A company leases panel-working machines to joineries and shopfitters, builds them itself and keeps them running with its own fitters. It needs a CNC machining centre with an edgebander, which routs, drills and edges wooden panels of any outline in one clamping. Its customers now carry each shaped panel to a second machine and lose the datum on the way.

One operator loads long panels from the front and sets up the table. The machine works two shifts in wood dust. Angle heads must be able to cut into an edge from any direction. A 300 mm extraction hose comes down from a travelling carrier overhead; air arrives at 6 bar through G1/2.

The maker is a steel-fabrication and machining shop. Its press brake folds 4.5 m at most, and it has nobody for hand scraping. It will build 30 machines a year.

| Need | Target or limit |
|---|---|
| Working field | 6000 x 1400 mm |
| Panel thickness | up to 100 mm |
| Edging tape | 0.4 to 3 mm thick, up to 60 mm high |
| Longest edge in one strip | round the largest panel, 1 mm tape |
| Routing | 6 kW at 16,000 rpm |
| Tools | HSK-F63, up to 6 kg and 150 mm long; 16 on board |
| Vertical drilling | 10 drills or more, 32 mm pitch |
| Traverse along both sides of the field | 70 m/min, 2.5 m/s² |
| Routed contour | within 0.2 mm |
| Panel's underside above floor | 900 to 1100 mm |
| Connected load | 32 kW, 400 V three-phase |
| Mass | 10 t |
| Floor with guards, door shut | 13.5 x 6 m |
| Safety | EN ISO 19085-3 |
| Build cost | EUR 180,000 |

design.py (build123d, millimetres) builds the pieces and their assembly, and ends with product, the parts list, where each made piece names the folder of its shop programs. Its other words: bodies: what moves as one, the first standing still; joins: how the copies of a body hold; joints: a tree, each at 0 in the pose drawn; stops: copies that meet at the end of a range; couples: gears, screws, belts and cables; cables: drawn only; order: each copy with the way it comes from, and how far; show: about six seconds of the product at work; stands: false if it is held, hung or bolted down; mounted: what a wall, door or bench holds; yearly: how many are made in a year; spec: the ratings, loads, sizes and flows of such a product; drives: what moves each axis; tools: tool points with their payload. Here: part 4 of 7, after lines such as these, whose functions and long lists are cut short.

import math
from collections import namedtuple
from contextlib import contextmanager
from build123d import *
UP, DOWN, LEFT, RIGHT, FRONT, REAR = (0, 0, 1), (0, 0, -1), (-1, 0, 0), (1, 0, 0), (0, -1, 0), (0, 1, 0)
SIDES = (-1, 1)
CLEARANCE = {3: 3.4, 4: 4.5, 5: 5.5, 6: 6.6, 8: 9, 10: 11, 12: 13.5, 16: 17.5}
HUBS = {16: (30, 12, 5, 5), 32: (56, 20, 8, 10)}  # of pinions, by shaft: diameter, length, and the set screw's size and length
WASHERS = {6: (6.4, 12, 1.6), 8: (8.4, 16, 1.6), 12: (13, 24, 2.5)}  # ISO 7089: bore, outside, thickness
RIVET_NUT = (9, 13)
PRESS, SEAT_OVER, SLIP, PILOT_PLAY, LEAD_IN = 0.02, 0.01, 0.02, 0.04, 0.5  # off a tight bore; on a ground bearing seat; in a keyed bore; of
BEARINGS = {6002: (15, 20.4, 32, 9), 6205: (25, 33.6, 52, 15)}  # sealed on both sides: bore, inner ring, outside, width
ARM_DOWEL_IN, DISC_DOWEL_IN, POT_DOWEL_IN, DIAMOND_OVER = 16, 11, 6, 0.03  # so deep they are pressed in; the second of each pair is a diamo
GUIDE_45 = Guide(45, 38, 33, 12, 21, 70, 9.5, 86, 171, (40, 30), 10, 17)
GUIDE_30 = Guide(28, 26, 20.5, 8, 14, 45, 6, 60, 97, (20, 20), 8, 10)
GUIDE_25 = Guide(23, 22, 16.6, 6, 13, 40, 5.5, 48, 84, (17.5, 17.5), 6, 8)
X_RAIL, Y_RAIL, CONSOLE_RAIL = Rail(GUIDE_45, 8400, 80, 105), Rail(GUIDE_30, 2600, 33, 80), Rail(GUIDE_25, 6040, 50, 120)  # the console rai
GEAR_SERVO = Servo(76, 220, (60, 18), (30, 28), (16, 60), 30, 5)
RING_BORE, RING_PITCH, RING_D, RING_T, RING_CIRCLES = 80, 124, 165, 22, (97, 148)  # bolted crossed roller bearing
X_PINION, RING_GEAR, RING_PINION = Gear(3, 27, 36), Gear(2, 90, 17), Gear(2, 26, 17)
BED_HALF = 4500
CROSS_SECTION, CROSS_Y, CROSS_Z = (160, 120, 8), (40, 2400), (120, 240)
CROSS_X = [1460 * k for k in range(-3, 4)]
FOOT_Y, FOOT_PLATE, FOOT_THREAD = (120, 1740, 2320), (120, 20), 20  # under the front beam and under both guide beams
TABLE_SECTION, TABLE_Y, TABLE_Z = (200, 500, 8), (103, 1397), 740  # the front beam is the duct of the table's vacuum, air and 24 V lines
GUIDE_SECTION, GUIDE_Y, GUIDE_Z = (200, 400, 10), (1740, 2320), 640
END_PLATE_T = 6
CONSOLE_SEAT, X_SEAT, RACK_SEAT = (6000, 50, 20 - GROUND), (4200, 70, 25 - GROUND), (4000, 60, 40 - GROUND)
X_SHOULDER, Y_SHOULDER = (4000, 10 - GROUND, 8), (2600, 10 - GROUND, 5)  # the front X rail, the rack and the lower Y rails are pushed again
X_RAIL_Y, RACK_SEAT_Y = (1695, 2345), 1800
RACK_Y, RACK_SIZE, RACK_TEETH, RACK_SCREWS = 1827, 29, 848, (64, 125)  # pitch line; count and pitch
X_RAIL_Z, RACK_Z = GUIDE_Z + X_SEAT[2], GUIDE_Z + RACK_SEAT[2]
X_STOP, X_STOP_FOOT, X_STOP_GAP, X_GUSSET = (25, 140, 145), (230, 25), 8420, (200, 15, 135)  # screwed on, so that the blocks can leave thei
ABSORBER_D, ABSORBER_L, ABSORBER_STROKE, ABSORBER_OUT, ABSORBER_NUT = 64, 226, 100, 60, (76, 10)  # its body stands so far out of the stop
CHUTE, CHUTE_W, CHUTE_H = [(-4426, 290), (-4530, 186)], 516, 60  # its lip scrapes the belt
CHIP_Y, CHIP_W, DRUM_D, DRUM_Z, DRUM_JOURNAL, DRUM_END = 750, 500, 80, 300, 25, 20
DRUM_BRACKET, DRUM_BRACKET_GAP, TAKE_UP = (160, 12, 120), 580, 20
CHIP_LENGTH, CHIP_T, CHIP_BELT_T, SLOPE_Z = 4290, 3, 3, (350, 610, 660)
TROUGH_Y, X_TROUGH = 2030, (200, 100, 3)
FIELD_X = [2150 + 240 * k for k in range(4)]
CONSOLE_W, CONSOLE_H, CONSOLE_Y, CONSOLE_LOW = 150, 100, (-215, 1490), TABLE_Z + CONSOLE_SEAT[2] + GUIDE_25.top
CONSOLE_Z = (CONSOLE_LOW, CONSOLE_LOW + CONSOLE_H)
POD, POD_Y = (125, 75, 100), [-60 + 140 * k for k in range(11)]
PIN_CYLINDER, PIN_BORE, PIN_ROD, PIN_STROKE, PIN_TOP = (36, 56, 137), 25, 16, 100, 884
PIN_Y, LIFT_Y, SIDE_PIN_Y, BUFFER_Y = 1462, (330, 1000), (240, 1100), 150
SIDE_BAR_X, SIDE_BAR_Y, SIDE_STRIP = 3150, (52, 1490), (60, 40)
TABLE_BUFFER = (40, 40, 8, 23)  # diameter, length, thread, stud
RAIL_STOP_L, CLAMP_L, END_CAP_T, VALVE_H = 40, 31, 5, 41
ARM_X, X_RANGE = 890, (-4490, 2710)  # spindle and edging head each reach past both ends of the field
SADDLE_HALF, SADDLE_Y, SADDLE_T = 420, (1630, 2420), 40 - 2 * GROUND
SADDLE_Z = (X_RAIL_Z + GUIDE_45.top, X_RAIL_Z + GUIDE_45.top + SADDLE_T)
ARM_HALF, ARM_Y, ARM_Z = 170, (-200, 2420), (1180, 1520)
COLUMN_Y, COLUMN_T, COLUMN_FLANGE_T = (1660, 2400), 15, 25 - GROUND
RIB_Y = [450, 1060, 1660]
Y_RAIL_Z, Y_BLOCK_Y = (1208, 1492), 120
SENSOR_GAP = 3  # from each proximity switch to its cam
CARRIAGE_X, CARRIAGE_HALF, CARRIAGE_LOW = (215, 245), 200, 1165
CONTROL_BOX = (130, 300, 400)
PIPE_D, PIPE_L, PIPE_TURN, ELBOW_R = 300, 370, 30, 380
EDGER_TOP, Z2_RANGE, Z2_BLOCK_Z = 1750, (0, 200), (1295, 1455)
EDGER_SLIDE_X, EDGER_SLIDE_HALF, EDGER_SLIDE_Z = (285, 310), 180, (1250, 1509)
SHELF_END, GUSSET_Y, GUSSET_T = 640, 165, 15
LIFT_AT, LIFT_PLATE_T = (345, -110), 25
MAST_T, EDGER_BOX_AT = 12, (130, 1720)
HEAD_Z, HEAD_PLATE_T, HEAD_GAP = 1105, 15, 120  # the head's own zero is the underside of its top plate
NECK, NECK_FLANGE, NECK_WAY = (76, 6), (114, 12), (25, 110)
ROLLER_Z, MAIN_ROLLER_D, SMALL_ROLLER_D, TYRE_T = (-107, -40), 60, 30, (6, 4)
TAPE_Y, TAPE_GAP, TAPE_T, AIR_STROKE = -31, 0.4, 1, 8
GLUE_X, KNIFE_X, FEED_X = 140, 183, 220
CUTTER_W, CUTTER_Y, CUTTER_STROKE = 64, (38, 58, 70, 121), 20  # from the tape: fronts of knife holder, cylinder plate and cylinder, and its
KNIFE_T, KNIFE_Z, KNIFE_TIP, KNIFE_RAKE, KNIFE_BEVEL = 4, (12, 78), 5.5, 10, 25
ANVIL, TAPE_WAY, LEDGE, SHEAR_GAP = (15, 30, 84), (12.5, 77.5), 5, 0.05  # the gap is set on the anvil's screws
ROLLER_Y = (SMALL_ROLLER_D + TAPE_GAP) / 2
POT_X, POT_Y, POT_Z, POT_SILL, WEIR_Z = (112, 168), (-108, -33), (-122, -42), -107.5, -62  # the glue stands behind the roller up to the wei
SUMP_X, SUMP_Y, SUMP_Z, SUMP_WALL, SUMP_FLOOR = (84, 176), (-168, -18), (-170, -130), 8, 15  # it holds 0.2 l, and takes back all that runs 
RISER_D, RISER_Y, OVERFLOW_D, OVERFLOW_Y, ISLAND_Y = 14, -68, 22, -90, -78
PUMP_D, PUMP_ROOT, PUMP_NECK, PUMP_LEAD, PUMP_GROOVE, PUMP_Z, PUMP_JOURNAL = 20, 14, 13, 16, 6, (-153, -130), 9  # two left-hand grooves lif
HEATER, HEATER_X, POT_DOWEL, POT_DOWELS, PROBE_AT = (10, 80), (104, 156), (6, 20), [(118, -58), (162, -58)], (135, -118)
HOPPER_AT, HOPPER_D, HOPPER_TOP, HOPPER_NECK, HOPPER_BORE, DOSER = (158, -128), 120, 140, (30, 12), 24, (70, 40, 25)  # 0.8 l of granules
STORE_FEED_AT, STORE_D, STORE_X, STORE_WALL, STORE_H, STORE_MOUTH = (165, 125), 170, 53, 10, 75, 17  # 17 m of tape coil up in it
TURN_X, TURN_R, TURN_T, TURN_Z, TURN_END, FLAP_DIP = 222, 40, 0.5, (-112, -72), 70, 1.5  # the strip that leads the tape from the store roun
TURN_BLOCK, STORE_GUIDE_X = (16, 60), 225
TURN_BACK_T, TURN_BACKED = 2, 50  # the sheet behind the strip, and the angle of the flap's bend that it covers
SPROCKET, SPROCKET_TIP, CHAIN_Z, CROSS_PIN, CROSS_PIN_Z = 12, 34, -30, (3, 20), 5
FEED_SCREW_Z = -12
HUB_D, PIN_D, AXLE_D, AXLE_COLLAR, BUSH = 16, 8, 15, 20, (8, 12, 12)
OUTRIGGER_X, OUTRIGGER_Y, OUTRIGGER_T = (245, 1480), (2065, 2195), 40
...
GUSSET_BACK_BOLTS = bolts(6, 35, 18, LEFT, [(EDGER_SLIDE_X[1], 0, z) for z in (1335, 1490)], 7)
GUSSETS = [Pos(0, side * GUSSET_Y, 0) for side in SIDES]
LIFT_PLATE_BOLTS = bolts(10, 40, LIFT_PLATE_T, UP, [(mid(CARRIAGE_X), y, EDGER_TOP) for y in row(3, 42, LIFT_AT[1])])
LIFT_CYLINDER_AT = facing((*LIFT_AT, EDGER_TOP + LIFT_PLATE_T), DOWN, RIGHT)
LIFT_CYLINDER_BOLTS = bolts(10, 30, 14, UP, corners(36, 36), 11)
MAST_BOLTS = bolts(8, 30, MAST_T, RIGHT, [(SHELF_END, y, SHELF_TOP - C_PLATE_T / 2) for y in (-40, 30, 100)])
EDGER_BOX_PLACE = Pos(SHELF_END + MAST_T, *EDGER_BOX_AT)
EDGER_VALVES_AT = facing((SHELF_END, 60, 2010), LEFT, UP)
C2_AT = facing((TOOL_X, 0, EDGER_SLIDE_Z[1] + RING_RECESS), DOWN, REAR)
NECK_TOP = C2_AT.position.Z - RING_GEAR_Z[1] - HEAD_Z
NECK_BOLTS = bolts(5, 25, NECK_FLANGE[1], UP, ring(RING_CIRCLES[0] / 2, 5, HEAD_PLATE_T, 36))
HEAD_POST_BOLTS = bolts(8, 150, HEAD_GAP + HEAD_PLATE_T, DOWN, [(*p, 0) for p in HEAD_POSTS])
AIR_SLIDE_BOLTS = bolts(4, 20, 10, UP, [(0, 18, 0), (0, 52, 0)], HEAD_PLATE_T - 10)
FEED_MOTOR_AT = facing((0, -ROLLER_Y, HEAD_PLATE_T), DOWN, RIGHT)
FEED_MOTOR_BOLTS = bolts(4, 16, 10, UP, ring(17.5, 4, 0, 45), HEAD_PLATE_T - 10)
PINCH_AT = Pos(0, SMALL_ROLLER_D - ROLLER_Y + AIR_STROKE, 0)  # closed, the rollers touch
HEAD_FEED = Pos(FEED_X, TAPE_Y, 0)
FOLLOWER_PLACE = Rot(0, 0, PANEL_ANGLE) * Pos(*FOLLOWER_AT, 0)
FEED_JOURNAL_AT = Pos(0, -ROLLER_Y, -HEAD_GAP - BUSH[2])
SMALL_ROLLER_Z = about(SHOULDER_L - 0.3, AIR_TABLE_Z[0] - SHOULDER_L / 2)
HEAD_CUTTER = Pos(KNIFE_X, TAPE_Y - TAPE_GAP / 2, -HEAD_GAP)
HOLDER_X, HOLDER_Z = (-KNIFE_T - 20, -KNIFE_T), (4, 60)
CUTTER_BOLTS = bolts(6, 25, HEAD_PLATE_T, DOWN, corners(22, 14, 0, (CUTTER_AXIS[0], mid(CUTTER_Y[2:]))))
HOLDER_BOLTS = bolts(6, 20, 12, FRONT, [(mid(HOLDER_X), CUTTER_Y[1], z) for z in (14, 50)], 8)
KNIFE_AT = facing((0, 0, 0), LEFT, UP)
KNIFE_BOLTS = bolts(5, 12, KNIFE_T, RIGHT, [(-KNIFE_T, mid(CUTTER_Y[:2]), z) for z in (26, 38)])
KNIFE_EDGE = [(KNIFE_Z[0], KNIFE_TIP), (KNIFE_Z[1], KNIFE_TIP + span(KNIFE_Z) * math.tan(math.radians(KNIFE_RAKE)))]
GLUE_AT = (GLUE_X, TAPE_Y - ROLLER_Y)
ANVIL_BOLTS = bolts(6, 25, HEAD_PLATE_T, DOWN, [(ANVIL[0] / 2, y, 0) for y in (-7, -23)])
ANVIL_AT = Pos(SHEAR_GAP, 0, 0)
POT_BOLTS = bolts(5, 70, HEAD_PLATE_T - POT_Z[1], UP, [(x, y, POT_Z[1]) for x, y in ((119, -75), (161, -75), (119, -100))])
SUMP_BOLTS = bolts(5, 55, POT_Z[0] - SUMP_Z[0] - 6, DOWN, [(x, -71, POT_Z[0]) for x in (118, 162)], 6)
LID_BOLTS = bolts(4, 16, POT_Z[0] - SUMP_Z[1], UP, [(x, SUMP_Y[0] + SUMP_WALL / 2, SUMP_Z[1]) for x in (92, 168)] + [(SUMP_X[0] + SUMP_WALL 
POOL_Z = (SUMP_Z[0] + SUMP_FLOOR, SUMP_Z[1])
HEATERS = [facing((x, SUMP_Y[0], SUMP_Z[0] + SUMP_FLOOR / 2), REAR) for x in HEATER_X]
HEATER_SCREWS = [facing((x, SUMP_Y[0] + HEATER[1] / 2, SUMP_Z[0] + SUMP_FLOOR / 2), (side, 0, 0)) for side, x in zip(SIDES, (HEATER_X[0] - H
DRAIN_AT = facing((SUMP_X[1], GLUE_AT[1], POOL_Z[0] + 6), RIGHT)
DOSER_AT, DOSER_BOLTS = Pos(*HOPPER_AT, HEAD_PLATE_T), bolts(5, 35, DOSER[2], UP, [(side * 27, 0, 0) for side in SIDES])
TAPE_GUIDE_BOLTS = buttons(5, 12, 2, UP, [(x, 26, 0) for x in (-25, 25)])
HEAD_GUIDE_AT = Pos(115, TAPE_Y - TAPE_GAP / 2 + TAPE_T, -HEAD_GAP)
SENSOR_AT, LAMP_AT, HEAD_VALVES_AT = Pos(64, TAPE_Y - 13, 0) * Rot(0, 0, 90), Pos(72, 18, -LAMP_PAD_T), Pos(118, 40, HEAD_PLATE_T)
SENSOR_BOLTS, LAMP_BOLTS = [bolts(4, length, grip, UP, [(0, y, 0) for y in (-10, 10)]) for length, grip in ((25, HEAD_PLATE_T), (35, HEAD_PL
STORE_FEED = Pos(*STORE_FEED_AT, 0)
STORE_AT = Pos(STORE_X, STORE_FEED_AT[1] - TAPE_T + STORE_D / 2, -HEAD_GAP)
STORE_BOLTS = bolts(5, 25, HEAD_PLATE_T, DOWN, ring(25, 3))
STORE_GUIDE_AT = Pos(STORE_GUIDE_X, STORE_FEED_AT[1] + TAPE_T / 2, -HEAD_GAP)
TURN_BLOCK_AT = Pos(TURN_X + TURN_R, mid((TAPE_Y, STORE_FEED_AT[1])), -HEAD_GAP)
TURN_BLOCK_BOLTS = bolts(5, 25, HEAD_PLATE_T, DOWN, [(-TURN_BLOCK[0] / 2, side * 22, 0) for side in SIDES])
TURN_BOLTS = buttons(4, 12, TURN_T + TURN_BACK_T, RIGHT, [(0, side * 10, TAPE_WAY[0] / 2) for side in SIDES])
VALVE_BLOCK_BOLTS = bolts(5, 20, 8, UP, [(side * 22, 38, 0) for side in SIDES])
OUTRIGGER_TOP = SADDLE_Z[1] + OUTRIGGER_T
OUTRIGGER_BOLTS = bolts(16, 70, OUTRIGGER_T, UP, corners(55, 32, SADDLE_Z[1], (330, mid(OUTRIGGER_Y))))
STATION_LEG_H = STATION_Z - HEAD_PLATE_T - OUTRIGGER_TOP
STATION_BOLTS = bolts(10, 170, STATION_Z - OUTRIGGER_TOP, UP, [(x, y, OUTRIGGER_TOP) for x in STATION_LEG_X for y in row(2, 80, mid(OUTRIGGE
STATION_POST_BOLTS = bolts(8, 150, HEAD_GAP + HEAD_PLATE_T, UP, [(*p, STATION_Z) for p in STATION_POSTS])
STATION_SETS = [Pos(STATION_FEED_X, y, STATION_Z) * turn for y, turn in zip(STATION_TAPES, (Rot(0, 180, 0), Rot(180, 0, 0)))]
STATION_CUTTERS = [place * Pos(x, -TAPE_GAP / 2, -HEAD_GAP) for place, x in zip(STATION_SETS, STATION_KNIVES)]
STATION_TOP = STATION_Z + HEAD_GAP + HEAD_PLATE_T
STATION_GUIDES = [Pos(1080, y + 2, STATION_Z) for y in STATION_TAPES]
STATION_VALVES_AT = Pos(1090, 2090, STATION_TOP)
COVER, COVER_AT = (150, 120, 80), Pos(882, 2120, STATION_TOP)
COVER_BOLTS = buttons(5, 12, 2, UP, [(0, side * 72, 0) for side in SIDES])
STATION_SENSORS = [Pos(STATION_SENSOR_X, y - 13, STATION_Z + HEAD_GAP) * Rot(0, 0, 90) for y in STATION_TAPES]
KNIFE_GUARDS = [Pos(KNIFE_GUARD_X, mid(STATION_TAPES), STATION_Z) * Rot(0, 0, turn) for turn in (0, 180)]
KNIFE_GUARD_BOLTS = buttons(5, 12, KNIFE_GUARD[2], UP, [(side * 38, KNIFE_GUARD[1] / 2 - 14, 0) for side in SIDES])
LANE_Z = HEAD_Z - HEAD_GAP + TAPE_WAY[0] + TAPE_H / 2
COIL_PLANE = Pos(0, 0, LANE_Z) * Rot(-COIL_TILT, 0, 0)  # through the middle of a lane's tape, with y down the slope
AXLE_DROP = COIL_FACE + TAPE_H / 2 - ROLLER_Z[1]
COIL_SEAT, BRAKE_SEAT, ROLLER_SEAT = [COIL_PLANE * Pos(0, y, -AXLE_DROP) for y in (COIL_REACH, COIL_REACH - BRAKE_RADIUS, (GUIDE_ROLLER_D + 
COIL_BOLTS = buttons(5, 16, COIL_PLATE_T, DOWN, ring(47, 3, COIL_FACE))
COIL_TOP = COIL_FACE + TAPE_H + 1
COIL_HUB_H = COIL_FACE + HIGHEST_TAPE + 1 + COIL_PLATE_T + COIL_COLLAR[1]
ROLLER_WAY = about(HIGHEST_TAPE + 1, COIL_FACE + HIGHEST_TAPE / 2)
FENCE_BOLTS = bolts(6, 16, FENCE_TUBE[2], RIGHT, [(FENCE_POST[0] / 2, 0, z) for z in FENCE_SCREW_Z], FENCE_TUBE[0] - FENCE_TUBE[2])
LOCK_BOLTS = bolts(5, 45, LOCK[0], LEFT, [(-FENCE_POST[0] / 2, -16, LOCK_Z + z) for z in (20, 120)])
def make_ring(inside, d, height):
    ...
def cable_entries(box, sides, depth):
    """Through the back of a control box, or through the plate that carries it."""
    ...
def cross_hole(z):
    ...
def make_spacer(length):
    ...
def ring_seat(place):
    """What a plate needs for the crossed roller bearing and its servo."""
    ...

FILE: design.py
def make_branch_pipe():
    with BuildPart() as p:
        for d, mode in ((PIPE_D, Mode.ADD), (PIPE_D - 4, CUT)):
            pegs([(PIPE_L, 0, 0)], LEFT, d, PIPE_L + PIPE_D, mode)
        split(bisect_by=Plane.YZ.rotated((0, 0, -PIPE_TURN)))
    return p.part


def make_box_bracket():
    _, y, z = ROUTER_BOX_AT.position
    (front, back), low, high = about(CONTROL_BOX[1] + 20, y), z - 120, z + CONTROL_BOX[2] + 10
    reach = BOX_BRACKET_BOLTS.seats[0].position.Y + 16
    tongue = (BOX_BRACKET_BOLTS.seats[0].position.Z - 20, BOX_BRACKET_BOLTS.seats[-1].position.Z + 20)
    with BuildPart() as p:
        slab("X", (CARRIAGE_X[1], ROUTER_BOX_AT.position.X), [(front, low), (back, low), (reach - 50, tongue[0]), (reach, tongue[0]), (reach, tongue[1]), (reach - 50, tongue[1]), (back, high), (front, high)], 8)
        cable_entries(ROUTER_BOX_AT, [1], BOX_BRACKET_BOLTS.grip)
        clear(BOX_BRACKET_BOLTS)
        tap(BOX_BRACKET_BOLTS.grip, carried(BOX_BACK_BOLTS, ROUTER_BOX_AT), carried(VALVE_TERMINAL_BOLTS, ROUTER_VALVES_AT))
    return p.part


# ---- Edging unit
def make_edger_slide():
    with BuildPart() as p:
        block(EDGER_SLIDE_X, about(2 * EDGER_SLIDE_HALF), EDGER_SLIDE_Z)
        clear(EDGER_SLIDE_BOLTS, carried(GUSSET_BACK_BOLTS, *GUSSETS))
        tap_blind(SHELF_BOLTS)
    return p.part


def make_shelf():
    z = (EDGER_SLIDE_Z[1], SHELF_TOP)
    with BuildPart() as p:
        block((EDGER_SLIDE_X[0], SHELF_END), about(2 * EDGER_SLIDE_HALF), z)
        ring_seat(C2_AT)
        bore(20, z, LIFT_AT)
        clear(SHELF_BOLTS, carried(GUSSET_TOP_BOLTS, *GUSSETS))
        tap_blind(MAST_BOLTS)
    return p.part


def make_gusset():
    back, top = EDGER_SLIDE_X[1], EDGER_SLIDE_Z[1]
    with BuildPart() as p:
        slab("Y", about(GUSSET_T), [(top, back), (top, back + 290), (top - 40, back + 290), (top - 190, back + 40), (top - 190, back)])
        tap_blind(GUSSET_TOP_BOLTS, GUSSET_BACK_BOLTS)
    return p.part


def make_lift_plate():
    z = (EDGER_TOP, EDGER_TOP + LIFT_PLATE_T)
    with BuildPart() as p:
        block((CARRIAGE_X[0], LIFT_AT[0] + 55), about(115, LIFT_AT[1]), z)
        seats([LIFT_CYLINDER_AT.position], DOWN, 45, LIFT_PLATE_T)
        clear(LIFT_PLATE_BOLTS, carried(LIFT_CYLINDER_BOLTS, LIFT_CYLINDER_AT))
    return p.part


def make_mast():
    (front, back), low, high = about(CONTROL_BOX[1], EDGER_BOX_AT[0]), EDGER_SLIDE_Z[1] - 5, EDGER_BOX_AT[1] + CONTROL_BOX[2]
    with BuildPart() as p:
        slab("X", (SHELF_END, SHELF_END + MAST_T), [(front - 40, low), (front + 140, low), (back - 20, EDGER_BOX_AT[1]), (back - 20, high), (front, high), (front - 40, EDGER_BOX_AT[1])], 8)
        cable_entries(EDGER_BOX_PLACE, [-1], MAST_T)
        clear(MAST_BOLTS)
        tap(MAST_T, carried(BOX_BACK_BOLTS, EDGER_BOX_PLACE), carried(VALVE_TERMINAL_BOLTS, EDGER_VALVES_AT))
    return p.part


def make_neck():
    d, wall = NECK
    with BuildPart() as p:
        sleeve(d - 2 * wall, d, (HEAD_PLATE_T + NECK_FLANGE[1], NECK_TOP - NECK_FLANGE[1]))
        holes([(0, 0, NECK_WAY[1])], RIGHT, NECK_WAY[0], d)  # the cables leave here
    return p.part


def make_neck_flange():
    d, t = NECK_FLANGE
    with BuildPart() as p:
        sleeve(NECK[0] - 2 * NECK[1], d, (0, t))
        holes(ring(RING_CIRCLES[0] / 2, 10), UP, CLEARANCE[5], t)
    return p.part


def feed_seat(place):
    """What a plate needs for a feed motor and its pinch slide."""
    motor = place * FEED_MOTOR_AT
    holes([motor.position], motor.z_axis.direction, HUB_D + 2, HEAD_PLATE_T)
    clear(carried(FEED_MOTOR_BOLTS, motor), carried(AIR_SLIDE_BOLTS, place * PINCH_AT))


def bush_seat(feed):
    holes([(feed * Pos(0, -ROLLER_Y, -HEAD_GAP)).position], -feed.z_axis.direction, BUSH[1], HEAD_PLATE_T)


def far_seat(feed, cutter):
    """What the plate opposite needs for the feed roller's bush and the guillotine."""
    bush_seat(feed)
    clear(carried(CUTTER_BOLTS, cutter), carried(ANVIL_BOLTS, cutter * ANVIL_AT))


def make_head_plate():
    z, end, store, hopper = (0, HEAD_PLATE_T), FEED_X + 25, about(54, STORE_FEED_AT[0]), about(DOSER[0] + 10, HOPPER_AT[0])
    with BuildPart() as p:
        slab("Z", z, [(-65, -112), (hopper[0], -112), (hopper[0], -152), (hopper[1], -152), (end, -100), (end, 100), (store[1], 135), (store[1], 222), (store[0], 222), (store[0], 100), (-65, 100)], 14)
        bore(10, z)
        bore(BUSH[1], z, GLUE_AT)
        bore(HOPPER_BORE + 6, z, HOPPER_AT)
        feed_seat(HEAD_FEED)
        feed_seat(STORE_FEED)
        clear(carried(AIR_SLIDE_BOLTS, FOLLOWER_PLACE), carried(SENSOR_BOLTS, SENSOR_AT), carried(LAMP_BOLTS, LAMP_AT), POT_BOLTS)
        tap(HEAD_PLATE_T, NECK_BOLTS, HEAD_POST_BOLTS, carried(EARTH_BOLT, HEAD_EARTH), carried(VALVE_BLOCK_BOLTS, HEAD_VALVES_AT), carried(DOSER_BOLTS, DOSER_AT))
    return p.part


def make_head_floor():
    x, y, end = SUMP_X[1] + 5, SUMP_Y[1] + 5, TURN_X + TURN_R + 10  # it stands off the hot sump
    with BuildPart() as p:
        slab("Z", (-HEAD_GAP - HEAD_PLATE_T, -HEAD_GAP), [(x, -108), (FEED_X + 22, -108), (end, 0), (end, 168), (150, 168), (100, 250), (15, 250), (15, 130), (55, 60), (55, y), (x, y)], 8)
        far_seat(HEAD_FEED, HEAD_CUTTER)
        bush_seat(STORE_FEED)
        clear(HEAD_POST_BOLTS, carried(TURN_BLOCK_BOLTS, TURN_BLOCK_AT), carried(STORE_BOLTS, STORE_AT))
        tap(HEAD_PLATE_T, carried(TAPE_GUIDE_BOLTS, HEAD_GUIDE_AT, STORE_GUIDE_AT))
    return p.part


def make_tape_store():
    """The tape is pushed in along its wall and coils up; it leaves again with its cut end first."""
    r, half, floor = STORE_D / 2, STORE_D / 2 + STORE_WALL, TAPE_WAY[0]
    with BuildPart() as p:
        block(about(2 * half), about(2 * half), (0, STORE_H))
        bore(STORE_D, (floor, STORE_H))
        block((0, half), (-r, STORE_MOUTH - r), (floor, STORE_H), CUT)
        tap(floor, STORE_BOLTS)
    return p.part


def make_turn_block():
    with BuildPart() as p:
        block((-TURN_BLOCK[0], 0), about(TURN_BLOCK[1]), (0, TAPE_WAY[0]))  # the tape rides on it
        tap(TAPE_WAY[0], TURN_BLOCK_BOLTS)
        tap(TURN_BLOCK[0], TURN_BOLTS)
    return p.part


def make_tape_turn():
    """Its free end is a flap: tape from the station pushes past it, and tape from the store is turned by it."""
    x, top, end = TURN_X + TURN_R, STORE_GUIDE_AT.position.Y + FLAP_DIP - TURN_T, math.radians(TURN_END)
    leg = TURN_R * math.tan(end / 2)
    low, middle = TAPE_Y + TURN_R - leg, TURN_BLOCK_AT.position.Y
    with BuildPart() as p:
        folded("Z", TURN_Z, [(TURN_X - 2, top), (x, top), (x, low), (x - (leg + 2) * math.sin(end), low - (leg + 2) * math.cos(end))], TURN_T, TURN_R)
        block((x, x + TURN_T), about(TURN_BLOCK[1] - 20, middle), (1 - HEAD_GAP, TURN_Z[0]))
        clear(carried(TURN_BOLTS, TURN_BLOCK_AT))
    return p.part


def make_turn_back():
    """It keeps thick tape from bending the strip open, and leaves the flap free to give way inward."""
    r, x = TURN_R + TURN_T, TURN_X + TURN_R + TURN_T
    ends = []
    for side, centre, angle in ((1, STORE_GUIDE_AT.position.Y + FLAP_DIP - r, TURN_BACKED), (-1, TAPE_Y + TURN_R, TURN_END)):
        a = math.radians(angle)
        leg = r * math.tan(a / 2)
        ends.append([(x, centre + side * leg), (x - (leg + 2) * math.sin(a), centre + side * (leg + (leg + 2) * math.cos(a)))])
    with BuildPart() as p:
        folded("Z", TURN_Z, ends[0][::-1] + ends[1], TURN_BACK_T, r)
        block((x, x + TURN_BACK_T), about(TURN_BLOCK[1] - 20, TURN_BLOCK_AT.position.Y), (1 - HEAD_GAP, TURN_Z[0]))
        clear(carried(TURN_BOLTS, TURN_BLOCK_AT))
    return p.part


def make_head_post():
    return make_spacer(HEAD_GAP)


def make_axle():
    r, collar, (low, high) = (AXLE_D + SEAT_OVER) / 2, AXLE_COLLAR / 2, ROLLER_Z
    with BuildPart() as p:
        turned([(0, low - 3), (r - 0.5, low - 3), (r, low - 2.5), (r, low - 1.1), (AXLE_D / 2 - 0.35, low - 1.1), (AXLE_D / 2 - 0.35, low), (r, low), (r, high), (collar, high), (collar, 0),
                (3.9, 0), (3.9, 3), (5, 3), (5, 13), (4, 14), (0, 14)])
        holes([(-collar, 0, high / 2)], RIGHT, 6, AXLE_COLLAR)  # for a tommy bar
    return p.part


def bearing_seats(z):
    _, _, d, width = BEARINGS[6002]
    bore(d - 4, z)
    for end, way in zip(z, (UP, DOWN)):
        seats([(0, 0, end)], way, d - PRESS, width)


def make_main_roller():
    with BuildPart() as p:
        rod(MAIN_ROLLER_D - 2 * TYRE_T[0], ROLLER_Z)
        bearing_seats(ROLLER_Z)
    return p.part


def make_small_roller():
    with BuildPart() as p:
        sleeve(BUSH[1], SMALL_ROLLER_D - 2 * TYRE_T[1], SMALL_ROLLER_Z, LEAD_IN)
    return p.part


def make_feed_roller():
    r, hub, pin, (low, high) = SMALL_ROLLER_D / 2, HUB_D / 2, PIN_D / 2 - 0.02, ROLLER_Z
    end = FEED_JOURNAL_AT.position.Z
    with BuildPart() as p:
        turned([(0, end), (pin - 0.5, end), (pin, end + 0.5), (pin, low), (r, low), (r, high), (hub, high), (hub, -4.5), (hub - 0.5, -4), (PIN_D / 2, -4), (PIN_D / 2, -20), (0, -20)])
        holes([(0, 0, FEED_SCREW_Z)], RIGHT, 5, hub)
        cross_hole(CHAIN_Z)
    return p.part


def make_glue_roller():
    r, hub, pin, (low, high) = SMALL_ROLLER_D / 2, HUB_D / 2, PIN_D / 2 - 0.02, ROLLER_Z
    pump, root, end = PUMP_D / 2, PUMP_ROOT / 2, PUMP_Z[0] - PUMP_JOURNAL
    with BuildSketch(Plane.XZ) as section:
        Polygon((root, 0), (pump + 1, 0), (pump + 1, PUMP_GROOVE), (root, PUMP_GROOVE), align=None)
    groove = Solid.sweep(section.sketch.face(), Wire([Edge.make_helix(PUMP_LEAD, PUMP_LEAD, pump, lefthand=True)]), is_frenet=True)
    with BuildPart() as flights:
        rod(PUMP_D, PUMP_Z)
        for turn in (0, 180):
            for k in range(-1, 2):
                add(Pos(0, 0, PUMP_Z[0] + k * PUMP_LEAD) * Rot(0, 0, turn) * groove, mode=CUT)
    with BuildPart() as p:
        turned([(0, end), (pin - 0.5, end), (pin, end + 0.5), (pin, PUMP_Z[0]), (0, PUMP_Z[0])])
        add(flights.part)
        turned([(0, PUMP_Z[1]), (PUMP_NECK / 2, PUMP_Z[1]), (PUMP_NECK / 2, low), (r, low), (r, high), (hub, high), (hub, -0.8), (hub - 0.5, -0.3), (pin, -0.3), (pin, 13.5), (pin - 0.5, 14), (0, 14)])
        cross_hole(CHAIN_Z)
    return p.part


def make_glue_pot():
    top = POT_Z[1]
    with BuildPart() as p:
        block(POT_X, POT_Y, POT_Z)
        bore(SMALL_ROLLER_D + 1, (POT_SILL, top), GLUE_AT)  # the gap at its mouth sets the glue film
        plate("Z", (POT_SILL, top), about(SMALL_ROLLER_D + 8, GLUE_X), (GLUE_AT[1] - 19, POT_Y[1] - 4), 8.5, CUT)  # room round the roller keeps the glue's drag low
        plate("Z", (POT_SILL, top), about(18, GLUE_X), (RISER_Y - 9, GLUE_AT[1]), 8.5, CUT)
        plate("Z", (WEIR_Z, top), about(OVERFLOW_D + 4, GLUE_X), (OVERFLOW_Y - OVERFLOW_D / 2 - 2, GLUE_AT[1]), 8.5, CUT)
        for d, y in ((PUMP_D + 1, GLUE_AT[1]), (RISER_D, RISER_Y), (OVERFLOW_D, OVERFLOW_Y)):
            bore(d, POT_Z, (GLUE_X, y))
        holes([(*q, POT_Z[0]) for q in POT_DOWELS], UP, POT_DOWEL[0], 9)
        tap_blind(POT_BOLTS, SUMP_BOLTS)
    return p.part


def make_sump_lid():
    z = (SUMP_Z[1], POT_Z[0])
    with BuildPart() as p:
        plate("Z", z, SUMP_X, SUMP_Y, 3)
        bore(PUMP_D + 1, z, GLUE_AT)
        plate("Z", z, about(RISER_D, GLUE_X), (RISER_Y - RISER_D / 2, GLUE_AT[1]), 6, CUT)  # from the pump to the riser
        plate("Z", z, about(36, GLUE_X), (POT_Y[1] + 0.5, SUMP_Y[1] - 7), 3, CUT)  # what runs down the pot's face drops in here
        bore(OVERFLOW_D, z, (GLUE_X, OVERFLOW_Y))
        bore(HOPPER_BORE - 3, z, HOPPER_AT)
        bore(8, z, PROBE_AT)
        holes([(*q, z[0]) for q in POT_DOWELS], UP, POT_DOWEL[0], span(z))
        clear(SUMP_BOLTS, LID_BOLTS)
    return p.part


def make_glue_sump():
    (left, right), back, front = about(span(SUMP_X) - 2 * SUMP_WALL, mid(SUMP_X)), SUMP_Y[0] + SUMP_WALL, SUMP_Y[1] - 4
    with BuildPart() as p:
        block(SUMP_X, SUMP_Y, SUMP_Z)
        slab("Z", POOL_Z, [(left, back), (right, back), (right, ISLAND_Y), (POT_X[0], ISLAND_Y), (POT_X[0], POT_Y[1]), (right, POT_Y[1]), (right, front), (left, front)], 5.4, CUT)
        bore(PUMP_D + 1, POOL_Z, GLUE_AT)
        bore(PIN_D + 0.05, (PUMP_Z[0] - PUMP_JOURNAL - 2, POOL_Z[0]), GLUE_AT)
        holes([DRAIN_AT.position], LEFT, 8.5, SUMP_X[1] - POT_X[0])  # the pump's inlet; its plug drains the sump
        holes([DRAIN_AT.position], LEFT, 10, 13)
        holes([place.position for place in HEATERS], REAR, *HEATER)
        for place in HEATER_SCREWS:
            holes([(place * Pos(0, 0, -HEATER[0] / 2)).position], place.z_axis.direction, 5, 20)
        holes([(*q, SUMP_Z[1]) for q in POT_DOWELS], DOWN, POT_DOWEL[0], 7)
        clear(SUMP_BOLTS)
        tap_blind(LID_BOLTS)
    return p.part


def make_pot_spacer():
    return make_ring(CLEARANCE[5], 12, -POT_Z[1])  # long and thin, so that little heat reaches the head


def make_hopper():
    (d, deep), r, way, wall = HOPPER_NECK, HOPPER_D / 2, HOPPER_BORE / 2, 2.5
    neck, top = d / 2 + 0.03, HOPPER_TOP - HEAD_PLATE_T - DOSER[2]
    with BuildPart() as p:
        turned([(way, -deep), (neck - 0.5, -deep), (neck, 0.5 - deep), (neck, 0), (neck + 3, 0), (neck + 3, 5), (r, 42), (r, top), (r - wall, top), (r - wall, 43), (way, 3)])
    return p.part


def make_knife():
    """Its raked edge shears the tape against the anvil, and its back bears on the cylinder's plate."""
    (low, high), (start, end) = KNIFE_Z, KNIFE_EDGE
    with BuildPart() as p:
        slab("Z", (0, KNIFE_T), [start, end, (high, CUTTER_Y[1]), (low, CUTTER_Y[1])])
        bevel = Plane(origin=(*start, 0), x_dir=(end[0] - start[0], end[1] - start[1], 0), z_dir=UP)
        split(bisect_by=Plane(bevel.location * Rot(KNIFE_BEVEL, 0, 0)), keep=Keep.BOTTOM)
        clear(seen_from(KNIFE_AT, KNIFE_BOLTS))
    return p.part


def make_knife_holder():
    with BuildPart() as p:
        block(HOLDER_X, CUTTER_Y[:2], HOLDER_Z)
        clear(HOLDER_BOLTS)
        tap(span(HOLDER_X), KNIFE_BOLTS)
    return p.part


def make_anvil():
    """The tape runs on edge between its two ledges."""
    t, depth, h = ANVIL
    with BuildPart() as p:
        plate("X", (0, t), (-depth, LEDGE), (0, h), 1)
        plate("X", (0, t), (0, 2 * LEDGE), TAPE_WAY, 0.5, CUT)
        tap_blind(ANVIL_BOLTS)
    return p.part


def make_tape_guide(window=False):
    """Its slots set it for tapes from 0.4 to 3 thick, and its lip leads the tape in."""
    t, half, h = TAPE_GUIDE_BOLTS.grip, 40, 75
    with BuildPart() as p:
        folded("X", (-half, half - 2 * t), [(0, h), (0, 0), (36, 0)], t)
        folded("Z", (3 * t, h), [(-half, 0), (half, 0), (half + 12, 5)], t)
        slots([seat.position for seat in TAPE_GUIDE_BOLTS.seats], CLEARANCE[5], 4.5, (0, t), 90)
        if window:
            plate("Y", (0, t), about(span(TURN_Z) + 3, mid(TURN_Z) + HEAD_GAP), about(24, TURN_X - STORE_GUIDE_X + 6), 1, CUT)  # the flap's tip lies in it
    return p.part


# ================================================================ Tape station and coil magazines
def make_outrigger():
    with BuildPart() as p:
        plate("Z", (SADDLE_Z[1], OUTRIGGER_TOP), OUTRIGGER_X, OUTRIGGER_Y, 12)
        clear(OUTRIGGER_BOLTS)
        tap(OUTRIGGER_T, STATION_BOLTS)
    return p.part


def make_station_leg():
    return make_spacer(STATION_LEG_H)

def make_station_plate():
    with BuildPart() as p:
        plate("Z", (STATION_Z - HEAD_PLATE_T, STATION_Z), STATION_X, STATION_Y, 12)
        for place in STATION_SETS:
            feed_seat(place)
        clear(STATION_BOLTS)
        tap(HEAD_PLATE_T, STATION_POST_BOLTS, carried(TAPE_GUIDE_BOLTS, *STATION_GUIDES), carried(KNIFE_GUARD_BOLTS, *KNIFE_GUARDS))
    return p.part


def make_station_roof():
    with BuildPart() as p:
        plate("Z", (STATION_TOP - HEAD_PLATE_T, STATION_TOP), STATION_X, STATION_Y, 12)
        for feed, cutter in zip(STATION_SETS, STATION_CUTTERS):
            far_seat(feed, cutter)
        clear(STATION_POST_BOLTS, carried(SENSOR_BOLTS, *STATION_SENSORS))
        tap(HEAD_PLATE_T, carried(COVER_BOLTS, COVER_AT), carried(VALVE_TERMINAL_BOLTS, STATION_VALVES_AT))
    return p.part


def make_station_cover():
    length, w, h = COVER
    t = COVER_BOLTS.grip
    with BuildPart() as p:
        folded("X", about(length), [(-w / 2 - 24, 0), (t - w / 2, 0), (t - w / 2, h - t), (w / 2 - t, h - t), (w / 2 - t, 0), (w / 2 + 24, 0)], t)
        clear(COVER_BOLTS)
    return p.part


def make_knife_guard():
    """Two of them shut in the knives and the nips, but for a slit for each tape."""
    (x, y), t, h = [size / 2 for size in KNIFE_GUARD[:2]], KNIFE_GUARD[2], HEAD_GAP - 1
    with BuildPart() as p:
        folded("Z", (3 * t, h), [(x - t - 1, y), (-x, y), (-x, -y)], t)
        folded("X", (2 * t - x, x - t - 1), [(y - 24, 0), (y, 0), (y, h)], t)
        for lane in STATION_TAPES:
            plate("X", (-x, t - x), about(5, lane - mid(STATION_TAPES)), (LANE_Z - STATION_Z - TAPE_H / 2 - 1, h - 10), 1, CUT)
        holes([(0, y, 30)], FRONT, 16, t)  # for the air lines
        clear(KNIFE_GUARD_BOLTS)
    return p.part


def sloping(y, z):
    """A point of the coils' slope, at a depth under the seats of the axles."""
    return tuple((COIL_PLANE * Pos(0, y, z - AXLE_DROP)).position)[1:]


def axle_holes(*places):
    tap_blind(bolts(10, 14, 0, places[0].z_axis.direction, [place.position for place in places]))


def make_coil_arm():
    (t, depth), end = COIL_ARM, COIL_REACH + 30
    with BuildPart() as p:
        slab("X", about(t), [(-20, OUTRIGGER_TOP), (20, OUTRIGGER_TOP), sloping(90, -depth), sloping(end, -depth), sloping(end, 0), sloping(100, 0), (-20, COIL_ARM_TOP)], 4)
        axle_holes(COIL_SEAT, BRAKE_SEAT)
    return p.part


def make_roller_arm():
    middle = (GUIDE_ROLLER_D + TAPE_T) / 2
    with BuildPart() as p:
        slab("X", about(COIL_ARM[0]), [(-20, OUTRIGGER_TOP), (20, OUTRIGGER_TOP), sloping(middle + 18, -30), sloping(middle + 18, 0), sloping(middle - 18, 0), sloping(middle - 18, -40)], 3)
        axle_holes(ROLLER_SEAT)
    return p.part


def sunk_bearing_seats(top):
    bore(CIRCLIP_ROOM, (span(ROLLER_Z), top))
    bearing_seats((0, span(ROLLER_Z)))


def make_guide_roller():
    waist, rim, top, (low, high) = GUIDE_ROLLER_D / 2, GUIDE_ROLLER_D / 2 + ROLLER_RIM, COIL_FACE + HIGHEST_TAPE + ROLLER_RIM, ROLLER_WAY
    with BuildPart() as p:
        turned([(0, 0), (rim, 0), (rim, low), (waist, low), (waist, high), (rim, high), (rim, top), (0, top)])
        sunk_bearing_seats(top)
    return p.part


def make_coil_hub():
    pilot, core, top = COIL_PILOT / 2 - 0.05, COIL[0] / 2 - 0.5, COIL_HUB_H
    with BuildPart() as p:
        turned([(0, 0), (pilot - 1, 0), (pilot, 1), (pilot, COIL_FACE), (core, COIL_FACE), (core, COIL_TOP - 2), (core - 2, COIL_TOP), (pilot, COIL_TOP), (pilot, top - 2), (pilot - 2, top), (0, top)])
        sunk_bearing_seats(top)
        tap_blind(COIL_BOLTS)
    return p.part


def make_coil_plate():
    z = (COIL_FACE - COIL_PLATE_T, COIL_FACE)
    with BuildPart() as p:
        sleeve(COIL_PILOT + 0.4, COIL_PLATE_D, z)
        holes(ring(COIL_PLATE_D / 3.2, 6, z[0]), UP, 130, span(z))
        clear(COIL_BOLTS)
    return p.part


# ================================================================ Fence
def make_fence_post(height=FENCE_H, lock=False):
    w, _, wall = FENCE_POST
    with BuildPart() as p:
        box_section("Z", (FENCE_BASE[1], height), FENCE_POST)
        with Locations(*carried(FENCE_BOLTS, *(Rot(0, 0, 90 * k) for k in range(4))).seats):
            Cylinder(RIVET_NUT[0] / 2, wall, align=HIGH, mode=CUT)
        if lock:
            tap(wall, LOCK_BOLTS)
        elif height == FENCE_H:
            tap(wall, carried(STOP_BOLTS, Pos(-FENCE_AT[1][0], -FENCE_AT[1][1], 0) * STOP_AT[1]))
    return p.part


def make_fence_base():
    size, t = FENCE_BASE
    with BuildPart() as p:
        plate("Z", (0, t), about(size), about(size), 8)
        holes(corners(size / 2 - 20, size / 2 - 20), UP, 12, t)  # for floor anchors
    return p.part


def make_fence_upright(top=FENCE_H):
    with BuildPart() as p:
        box_section("Z", (FENCE_LOW, top - 30), FENCE_TUBE, (FENCE_POST[0] / 2 + FENCE_TUBE[0] / 2, 0))
        clear(FENCE_BOLTS)
    return p.part


def make_fence_rail(pitch):
    with BuildPart() as p:
        box_section("X", about(pitch - FENCE_POST[0] - 2 * FENCE_TUBE[0]), FENCE_TUBE)
    return p.part


def make_fence_sheet():
    with BuildPart() as p:
        plate("Z", (0, FENCE_SHEET_T), about(FENCE_AT[6][0] - FENCE_AT[5][0] - FENCE_POST[0] - FENCE_TUBE[0]), about(FENCE_H - FENCE_LOW - 60), 4)
    return p.part


def make_wall_sheet():
    with BuildPart() as p:
        plate("Z", (0, FENCE_SHEET_T), about(WALL_PITCH - FENCE_POST[0] - 2), about(FENCE_H - FENCE_LOW + 30), 4)
    return p.part


def make_mat_trim():
    length, w = MAT_TRIM
    with BuildPart() as p:
        slab("X", about(length), [(0, 0), (w, 0), (w, 2), (10, MAT[2] + 2), (0, MAT[2] + 2)])
    return p.part


# ================================================================ Assembly
PLACES, BODIES, JOINS, JOINTS, COUPLES, DRIVES, STOPS, SCREWS = {}, {}, [], [], [], [], [], {}
STEPS = [[]]  # the machine's order, and above it those of the groups that are being built aside
HERE = Location()


def numbers(vector):
    return [round(v, 4) + 0.0 for v in vector]


def join(kind, these, those):
    JOINS.extend([a, b, kind] for a in these for b in those)


def couple(follower, driver, between, **how):
    COUPLES.append({"follows": follower.name, "drive": driver.name, "between": between, **how})


def drive(link, by, rated, peak, speed, **more):
    DRIVES.append({"joint": link.name, "by": by, "rated": rated, "peak": peak, "speed": speed, **more})


class Link:
    """A body, seen from a frame. A joint has the name of the body that it moves."""

    def __init__(self, name, frame=HERE):
        self.name, self.frame = name, frame
        BODIES.setdefault(name, [])

    def __mul__(self, place):
        return Link(self.name, self.frame * place)

    def point(self, *at):
        return numbers((self.frame * Pos(*at)).position)

    def way(self, way):
        return numbers((self.frame * Pos(*way)).position - self.frame.position)

    def joint(self, kind, name, axis, travel, more):
        JOINTS.append({"name": name, "type": kind, "on": self.name, "moves": name, "at": self.point(0, 0, 0), "axis": self.way(axis), **({"range": list(travel)} if travel else {}), **more})
        return Link(name, self.frame)

    def hinge(self, name, travel=None):
        return self.joint("hinge", name, UP, travel, {})

    def slide(self, name, axis, travel, at=(0, 0, 0), **more):
        return Link((self * Pos(*at)).joint("slide", name, axis, travel, more).name, self.frame)

    def add(self, name, *places):
        found = PLACES.setdefault(name, [])
        new = [f"{name}-{len(found) + k + 1}" for k in range(len(places) or 1)]
        found.extend(self.frame * place for place in places or [HERE])
        BODIES[self.name].extend(new)
        return new

    def way_in(self, way, travel, then):
        """Seen from its place outward: along the way, and then by a second move."""
        return {"path": [self.way(Vector(way) * travel), self.way(then)]} if then else {"from": self.way(way), "travel": travel}

    def step(self, new, way=UP, travel=60, then=None):
        how = {"in_place": way} if isinstance(way, str) else self.way_in(way, travel, then)
        STEPS[-1].append({"put": list(new), **(how if STEPS[-1] else {})})
        return new

    def put(self, name, *places, way=UP, travel=60, then=None, **joins):
        new = self.step(self.add(name, *places), way, travel, then)
        for kind, others in joins.items():
            join(kind, new, others)
        return new

    def unit(self, fixed, moving, part, way=UP, travel=60):
        """Both parts of a bought unit."""
        return self.step(self.add(fixed) + moving.add(part), way, travel)

    def screw(self, *joints, beyond=3, singly=False, then=None):
        """Button screws come coated. All other threads are given liquid thread lock, which also seals those that enter a vacuum chamber."""
        for joint in joints:
            name = f"{joint.kind} M{joint.size}x{joint.length}" + (" with thread lock" if joint.kind == "Button screw" else "")
            SCREWS[name] = joint
            new = self.add(name, *(seat * Pos(0, 0, joint.grip) for seat in joint.seats))
            for some in [[one] for one in new] if singly else [new]:
                self.step(some, joint.seats[0].z_axis.direction, round(joint.length + joint.sunk + beyond), then)

    def nuts(self, joint, wall, washer=None):
        way = -joint.seats[0].z_axis.direction
        if washer:
            self.put(washer, *behind(joint, wall), way=way, travel=15)
        self.put(f"Nut M{joint.size}", *behind(joint, wall + (WASHERS[joint.size][2] if washer else 0)), way=way, travel=12)

    @contextmanager
    def aside(self, name, way=UP, travel=60, then=None):
        STEPS.append([])
        yield
        steps = STEPS.pop()
        STEPS[-1].append({"group": name, "steps": steps})
        STEPS[-1].append({"put": [f"@{name}"], **self.way_in(way, travel, then)})


def fit_rails(link, name, rail_bolts, places):
    rails = link.put(name, *places, way=places[0].z_axis.direction)
    link.screw(carried(rail_bolts, *places))
    return rails


def fit_bearing(number, inside, outside, place, shaft, seat, way):
    inner, outer = inside.add(f"Bearing {number} inner", place), outside.add(f"Bearing {number} outer", place)
    inside.step(inner + outer, way, 80)
    join("press", inner, shaft)
    join("press", outer, seat)
    return inner, outer


def fit_pinion(link, name, shaft, way=UP):
    """On its key, and held along the shaft by a set screw."""
    _, length, size, screw = HUBS[shaft]
    pinion = link.put(name, way=way)
    (link * facing((-shaft / 2 - screw, 0, -length / 2), LEFT)).put("Large set screw" if size > 5 else "Set screw", travel=screw + 5)
    return pinion


def fit_keyed_servo(link, name, kind, servo, wheel, width, turn=0, travel=0):
    """A servo along the link's z, with a pinion or a pulley at the end of its keyed shaft."""
    rotor, (shaft, reach) = link.hinge(name) * Rot(0, 0, turn), servo.shaft
    end = rotor * Pos(0, 0, reach - width)
    with link.aside(f"{name} with wheel", DOWN, travel or reach + 10):
        motor = link.unit(f"{kind} case", rotor, f"{kind} shaft")
        wheel = end.put(wheel, clamp=motor[1:]) if wheel == "Servo pulley" else fit_pinion(end, wheel, shaft)
    return rotor, motor, wheel


def fit_ring(link, name, travel=None, beyond=30):
    """A crossed roller bearing with its gear, and the geared servo that turns it."""
    table = link.hinge(name, travel)
    link.unit("Ring bearing outer", table, "Ring bearing inner", travel=beyond)
    link.screw(RING_OUTER_BOLTS, beyond=beyond)
    gear = table.put("Ring gear", travel=beyond)
    rotor, motor, pinion = fit_keyed_servo(link * RING_SERVO_AT, f"{name} pinion", "Gear servo", GEAR_SERVO, "Ring pinion", RING_PINION.width, meshing(RING_GEAR, 0, RING_PINION, 0))
    link.screw(RING_SERVO_BOLTS)
    couple(rotor, table, pinion + gear, ratio=-RING_GEAR.teeth / RING_PINION.teeth)
    drive(table, motor, 105, 210, 208, brake=True)
    return table


# ---- The bed is welded, then drilled and tapped in line
bed = Link("bed")
cross = bed.put("Cross member", *(Pos(x, 0, 0) for x in CROSS_X))
beams = {}
for side, half, under in zip(SIDES, HALVES, (cross[:4], cross[3:])):
    beams[side] = bed.put("Front beam right" if side > 0 else "Front beam left", half, weld=under) + bed.put("Rear beam", half, weld=under)
    beams[side] += bed.put("Front guide beam", half * Pos(0, GUIDE_Y[0], 0) * Rot(0, 0, 90 - 90 * side), weld=under) + bed.put("Guide beam", half * Pos(0, GUIDE_Y[1], 0), weld=under)
    middle = Pos(side * CHIP_LENGTH / 2, 0, 0)
    for x, member in zip(row(2, CHIP_LENGTH / 2), under[1:3]):
        bed.put("Belt bed", middle * Pos(x, CHIP_Y, 0), weld=[member])
        bed.put("X chain trough", middle * Pos(x, TROUGH_Y, CROSS_Z[1]), weld=[member])
    for turn, beam in zip((0, 180), beams[side]):
        bed.put("Chip slope", middle * Pos(0, CHIP_Y, 0) * Rot(0, 0, turn), weld=[beam])
    bed.put("Drum bracket", *(DRUMS[side > 0] * place for place in DRUM_BEARINGS), weld=[cross[-1] if side > 0 else cross[0]])
for pair in zip(*beams.values()):
    join("weld", pair[:1], pair[1:])
for side in SIDES:
    seat = [bed.put("X seat", Pos(side * X_SEAT[0] / 2, y, X_RAIL_Z), weld=[beam]) for y, beam in zip(X_RAIL_Y, beams[side][2:])][0]
    bed.put("X shoulder", Pos(side * X_SHOULDER[0] / 2, X_RAIL_Y[0] - GUIDE_45.width / 2, X_RAIL_Z), weld=seat)
    seat = bed.put("Rack seat", Pos(side * RACK_SEAT[0] / 2, RACK_SEAT_Y, RACK_Z), weld=[beams[side][2]])
    bed.put("X shoulder", Pos(side * X_SHOULDER[0] / 2, RACK_Y + X_PINION.module - RACK_SIZE, RACK_Z), weld=seat)
    x, y = X_SENSORS[1]
    bed.put("X cam", Pos(ARM_X + X_RANGE[side > 0] + x + side * (X_OVERRUN + X_CAM[0] / 2), y, GUIDE_Z), weld=[beams[side][3]])
for k, place in enumerate(CONSOLE_RAILS):
    bed.put("Console seat", place, weld=[beams[side][k] for side in SIDES])
bed.put("X cam", Pos(ARM_X + X_RANGE[1] + X_SENSORS[0][0], X_SENSORS[0][1], GUIDE_Z), weld=[beams[1][3]])
with bed.aside("end plate", LEFT, 90):
    chute = bed.put("Chip chute", Pos(CHUTE[0][0], CHIP_Y, CHUTE[0][1]) * Rot(0, -45, 0) * Rot(0, 0, 180))
    bed.put("End plate", Pos(-BED_HALF - END_PLATE_T, 0, 0), way=LEFT, weld=chute + beams[-1])
shelf = bed.put("Pump shelf", way=RIGHT, weld=bed.put("Plug plate", Pos(BED_HALF, 0, 0), way=RIGHT, weld=beams[1]))
for foot, above in zip(bed.put("Foot plate", *(Pos(x, y, CROSS_Z[0]) for x, y in FEET), way=DOWN, travel=30), [c for c in cross for _ in FOOT_Y] + 2 * shelf):
    join("weld", [foot], [above])
bed.put("Foot nut", *(Pos(x, y, CROSS_Z[0] - FOOT_PLATE[1] - 18) for x, y in FEET), way=DOWN, travel=30)
feet = bed.put("Levelling foot", *(Pos(x, y, 0) for x, y in FEET), way=DOWN, travel=70)

for half in HALVES:
    bed.put("Rear guard", half, way=REAR, travel=30)
    bed.screw(carried(GUARD_BOLTS, half))
fit_rails(bed, "X rail", X_RAIL_BOLTS, X_RAILS)
rack = bed.put("Rack", RACK_AT)
bed.screw(carried(RACK_BOLTS, RACK_AT))
console_rails = fit_rails(bed, "Console rail", CONSOLE_RAIL_BOLTS, CONSOLE_RAILS)
rail_stop = bed.put("Rail stop", CONSOLE_RAILS[0], clamp=console_rails[:1])

# ---- Chip belt
drums = []
for name, place in zip(("Drive drum", "Return drum"), DRUMS):
    seat = bed * place
    drum = seat.hinge(name.lower())
    shaft = drum.put(name, way=REAR, travel=100)
    drums.append((drum, shaft))
    for end in DRUM_BEARINGS:
        join("press", (seat * end).unit("Flange bearing", drum * end, "Flange bearing ring", travel=170)[1:], shaft)  # the ring is locked by its own set screws
        (seat * end).screw(DRUM_BEARING_BOLTS)
        (seat * end).nuts(DRUM_BEARING_BOLTS, DRUM_BRACKET[1], "Large washer")
chip_belt = (bed * DRUMS[0]).put("Chip belt", way="wound")
motor = (bed * BELT_MOTOR_AT).unit("Belt motor case", Link(drums[0][0].name, BELT_MOTOR_AT), "Belt motor shaft", travel=84)
join("press", motor[1:], drums[0][1])  # a sliding fit on the key, drawn up by an end screw
bed.screw(carried(BELT_MOTOR_BOLTS, BELT_MOTOR_AT))
drive(drums[0][0], motor, 60, 110, 210)
couple(drums[1][0], drums[0][0], drums[1][1] + drums[0][1], belt=chip_belt[0])

# ---- Walls and what is screwed to the bed
for side, half in zip(SIDES, HALVES):
    bed.put("Wall right" if side > 0 else "Wall left", half, way=FRONT)
    bed.screw(WALL_BOLTS[side])
    bed.put("Hose elbow", *ELBOWS[side], way=FRONT, travel=20)
    bed.put("Cable elbow", *GLANDS[side], way=FRONT, travel=20)
bed.screw(WALL_EDGE_BOLTS)
bed.put("Wall cap", WALL_CAP_PLACE, way=FRONT, travel=20, press=beams[1][:1])
bed.put("Air service unit", AIR_UNIT_PLACE, way=RIGHT)
bed.put("Vacuum pump", *PUMPS)
bed.put("Cabinet plug", *PLUG_AT, way=RIGHT)
bed.put("Stop button", STOP_AT[0], way=FRONT)
bed.screw(carried(PUMP_BOLTS, *PUMPS), carried(PLUG_BOLTS, *PLUG_AT), carried(AIR_UNIT_BOLTS, AIR_UNIT_PLACE), carried(STOP_BOLTS, STOP_AT[0]))


# ---- Table
def fit_pin_cylinder(link, place, rod):
    pair = (link * place).unit("Pin cylinder", rod * place * ROD_END, "Pin rod", RIGHT, 20)
    link.screw(carried(PIN_CYLINDER_BOLTS, place))
    return pair


def lifted_by(link, name, places):
    """A body that air cylinders raise."""
    rod = link.slide(name, UP, (0, PIN_STROKE), (places[0] * ROD_END).position)
    pair = [fit_pin_cylinder(link, place, rod) for place in places][0]
    drive(rod, pair, 290, 290, 200)
    STOPS.extend({"joint": name, "at": end, "between": pair} for end in (0, PIN_STROKE))
    return rod


def cap_ends(link, profile, y, z):
    link.put("End cap", Pos(0, y[0] - END_CAP_T, z), way=FRONT, travel=10, glue=profile)
    link.put("End cap", Pos(0, y[1], z), way=REAR, travel=10, glue=profile)


GAP = FIELD_X[1] - FIELD_X[0] - CONSOLE_W - TABLE_BUFFER[1]
INWARD = FIELD_X[0] - GUIDE_25.block_l / 2 - CLAMP_L - RAIL_STOP_L / 2
OUTWARD = SIDE_BAR_X - FIELD_X[-1] - CONSOLE_W - TABLE_BUFFER[1]
consoles = {}
for side in SIDES:
    train, moved = [], {}
    for k, x in enumerate(FIELD_X):
        name = f"console {(5 + k) if side > 0 else (4 - k)}"
        ends = (-side * (INWARD + GAP * k), side * (OUTWARD if x == FIELD_X[-1] else GAP))
        console = (bed * Pos(side * x, 0, 0)).slide(name, RIGHT, sorted(ends), CONSOLE_BLOCKS[0].position, **({"after": dict(moved)} if moved else {}))
        joint, moved[name] = JOINTS[-1], ends[0]
        with console.aside(name, (side, 0, 0), CONSOLE_RAIL.length / 2 + CONSOLE_W - x):
            profile = console.put("Console")
            clamp = console.put("Clamping block", *(place * Rot(0, 0, 90 + 90 * side) for place in CONSOLE_BLOCKS), way=DOWN)[:1]
            for valve, ports in (("Pressed ball valve", PORTS[:PODS[side][k]]), ("Ball valve", PORTS[PODS[side][k]:])):
                if ports:
                    console.put(valve, *map(Pos, sum(ports, [])), travel=15)
            cap_ends(console, profile, CONSOLE_Y, CONSOLE_Z[0])
            console.put("Console valve", way=DOWN)
            console.screw(CONSOLE_BOLTS, VALVE_BOLTS)
            console.put("Roof plug", *(seat * Pos(0, 0, CONSOLE_H) for seat in CONSOLE_BOLTS.seats), travel=10, press=profile)
            console.put("Console box", BOX_AT, way=FRONT, travel=130)
            console.screw(BOX_BOLTS)
            buffer = (console * facing((-CONSOLE_W / 2, BUFFER_Y, BUFFER_Z), LEFT)).put("Table buffer", travel=30)
            lifted_by(console, f"pin of {name}", PIN_CYLINDERS[:1]).put("Stop pin", PIN_CYLINDERS[0] * ROD_END, travel=20)
            if x != FIELD_X[-1]:
                lift, place = lifted_by(console, f"rail of {name}", PIN_CYLINDERS[1:]), Pos(CONSOLE_W / 2, 0, PIN_TOP) * ROD_END
                lift.put("Loading rail", place)
                lift.put("Washer", *(place * Pos(0, y, LOADING_SEAT) for y in LIFT_Y), travel=15)
                lift.screw(carried(LOADING_BOLTS, place))
        joint["holds_by"] = clamp + console_rails[:1]
        if PODS[side][k]:
            console.put("Pod", *(Pos(0, y, CONSOLE_Z[1]) for y in POD_Y[:PODS[side][k]]), rests=profile)  # set by hand, then held down by the first vacuum circuit
        STOPS.append({"joint": name, "at": ends[0], "between": (buffer + train[-1][1] if side > 0 else profile + train[-1][2]) if train else clamp + rail_stop})
        train.append((name, profile, buffer, ends[1]))
        consoles[side, k] = console
    bar = bed * SIDE_BARS[side]
    with bar.aside(f"side bar {2 if side > 0 else 1}"):
        profile = bar.put("Side bar")
        cap_ends(bar, profile, SIDE_BAR_Y, 0)
        buffer = (bar * facing((-CONSOLE_W / 2, BUFFER_Y, BUFFER_Z - TABLE_Z), LEFT)).put("Table buffer", travel=30) if side > 0 else None
        for k, place in enumerate(SIDE_CYLINDERS[side]):
            lifted_by(bar, f"side pin {k + 2 + side}", [place]).put("Stop pin", place * ROD_END, travel=20)
    bar.screw(SIDE_BAR_BOLTS)
    bar.put("Side strip")
    bar.screw(SIDE_STRIP_BOLTS)
    for (name, own, own_buffer, end), (_, other, other_buffer, _) in zip(train, [*train[1:], (None, profile, buffer, None)]):
        STOPS.append({"joint": name, "at": end, "between": own + other_buffer if side > 0 else own_buffer + other})
bed.put("Vacuum manifold", MANIFOLD_AT)
(bed * DESK_AT * KEYS_AT).put("Keypad", glue=bed.put("Key panel", DESK_AT))
bed.screw(carried(MANIFOLD_BOLTS, MANIFOLD_AT), carried(DESK_BOLTS, DESK_AT))

# ---- X: saddle, drive and column
column = (bed * Pos(ARM_X, 0, 0)).slide("X", RIGHT, X_RANGE, (0, mid(X_RAIL_Y), SADDLE_Z[0]))
column.put("X block", *X_BLOCKS, way=RIGHT, travel=X_RAIL.length / 2 - ARM_X + SADDLE_HALF)
column.put("Saddle")
column.screw(SADDLE_BOLTS)
for k, place in enumerate(X_STOPS):
    end = bed * place
    with end.aside(f"X stop {k + 1}"):
        foot = end.put("X stop foot")
        stop = end.put("X stop", weld=foot)
        end.put("X gusset", *(Pos(X_STOP[0], y, X_STOP_FOOT[1]) for y in row(2, X_STOP[1] - 2 * X_GUSSET[1])), weld=foot + stop)
    end.screw(X_STOP_BOLTS)
    with (end * ABSORBER_AT).aside(f"absorber {k + 1}", travel=ABSORBER_L):
        (end * ABSORBER_AT).put("Shock absorber")
        (end * ABSORBER_AT).put("Absorber nut", travel=ABSORBER_OUT + ABSORBER_STROKE)
    (end * ABSORBER_AT).put("Absorber nut", Pos(0, 0, -X_STOP[0] - ABSORBER_NUT[1]), way=DOWN, travel=ABSORBER_L - ABSORBER_OUT - X_STOP[0] + 5)
column.put("Proximity switch", *(Pos(x, y, GUIDE_Z + X_CAM[2] + SENSOR_GAP) for x, y in X_SENSORS), travel=70)
column.put("X motor plate")
column.screw(X_PLATE_BOLTS)
with column.aside("column", travel=400):
    foot = column.put("Column foot")
    walls = column.put("Column side", Pos(-ARM_HALF, 0, 0), Pos(ARM_HALF - COLUMN_T, 0, 0), weld=foot)
    walls += column.put("Column front", weld=foot + walls) + column.put("Column back", weld=foot + walls)
    column_head = column.put("Column head", weld=walls)
    for name, place in zip(("Dowel", "Diamond pin"), dowel_pair(ARM_DOWELS, ARM_Z[0] - ARM_DOWEL_IN, UP)):
        column.put(name, place, travel=30, press=column_head)
    with column.aside("arm"):
        floor = column.put("Arm floor")
        ribs = column.put("Arm rib", *(Pos(0, y, 0) for y in RIB_Y), weld=floor) + column.put("Arm end", *ANCHORS, weld=floor)
        walls = []
        for side, name in zip(SIDES, ("Arm side left", "Arm side")):
            walls += column.put(name, way=(side, 0, 0), weld=floor + ribs)
            column.put("Y shoulder", facing((side * ARM_HALF, mid(ARM_Y), Y_RAIL_Z[0] - GUIDE_30.width / 2), (side, 0, 0), (0, side, 0)), way=(side, 0, 0), weld=walls[-1:])
        column.put("Arm roof", weld=walls + ribs[-2:])
    column.screw(ARM_BOLTS, beyond=ARM_Z[0] - SADDLE_Z[1])
column.screw(COLUMN_BOLTS)
X_RADIUS = X_PINION.module * X_PINION.teeth / 2
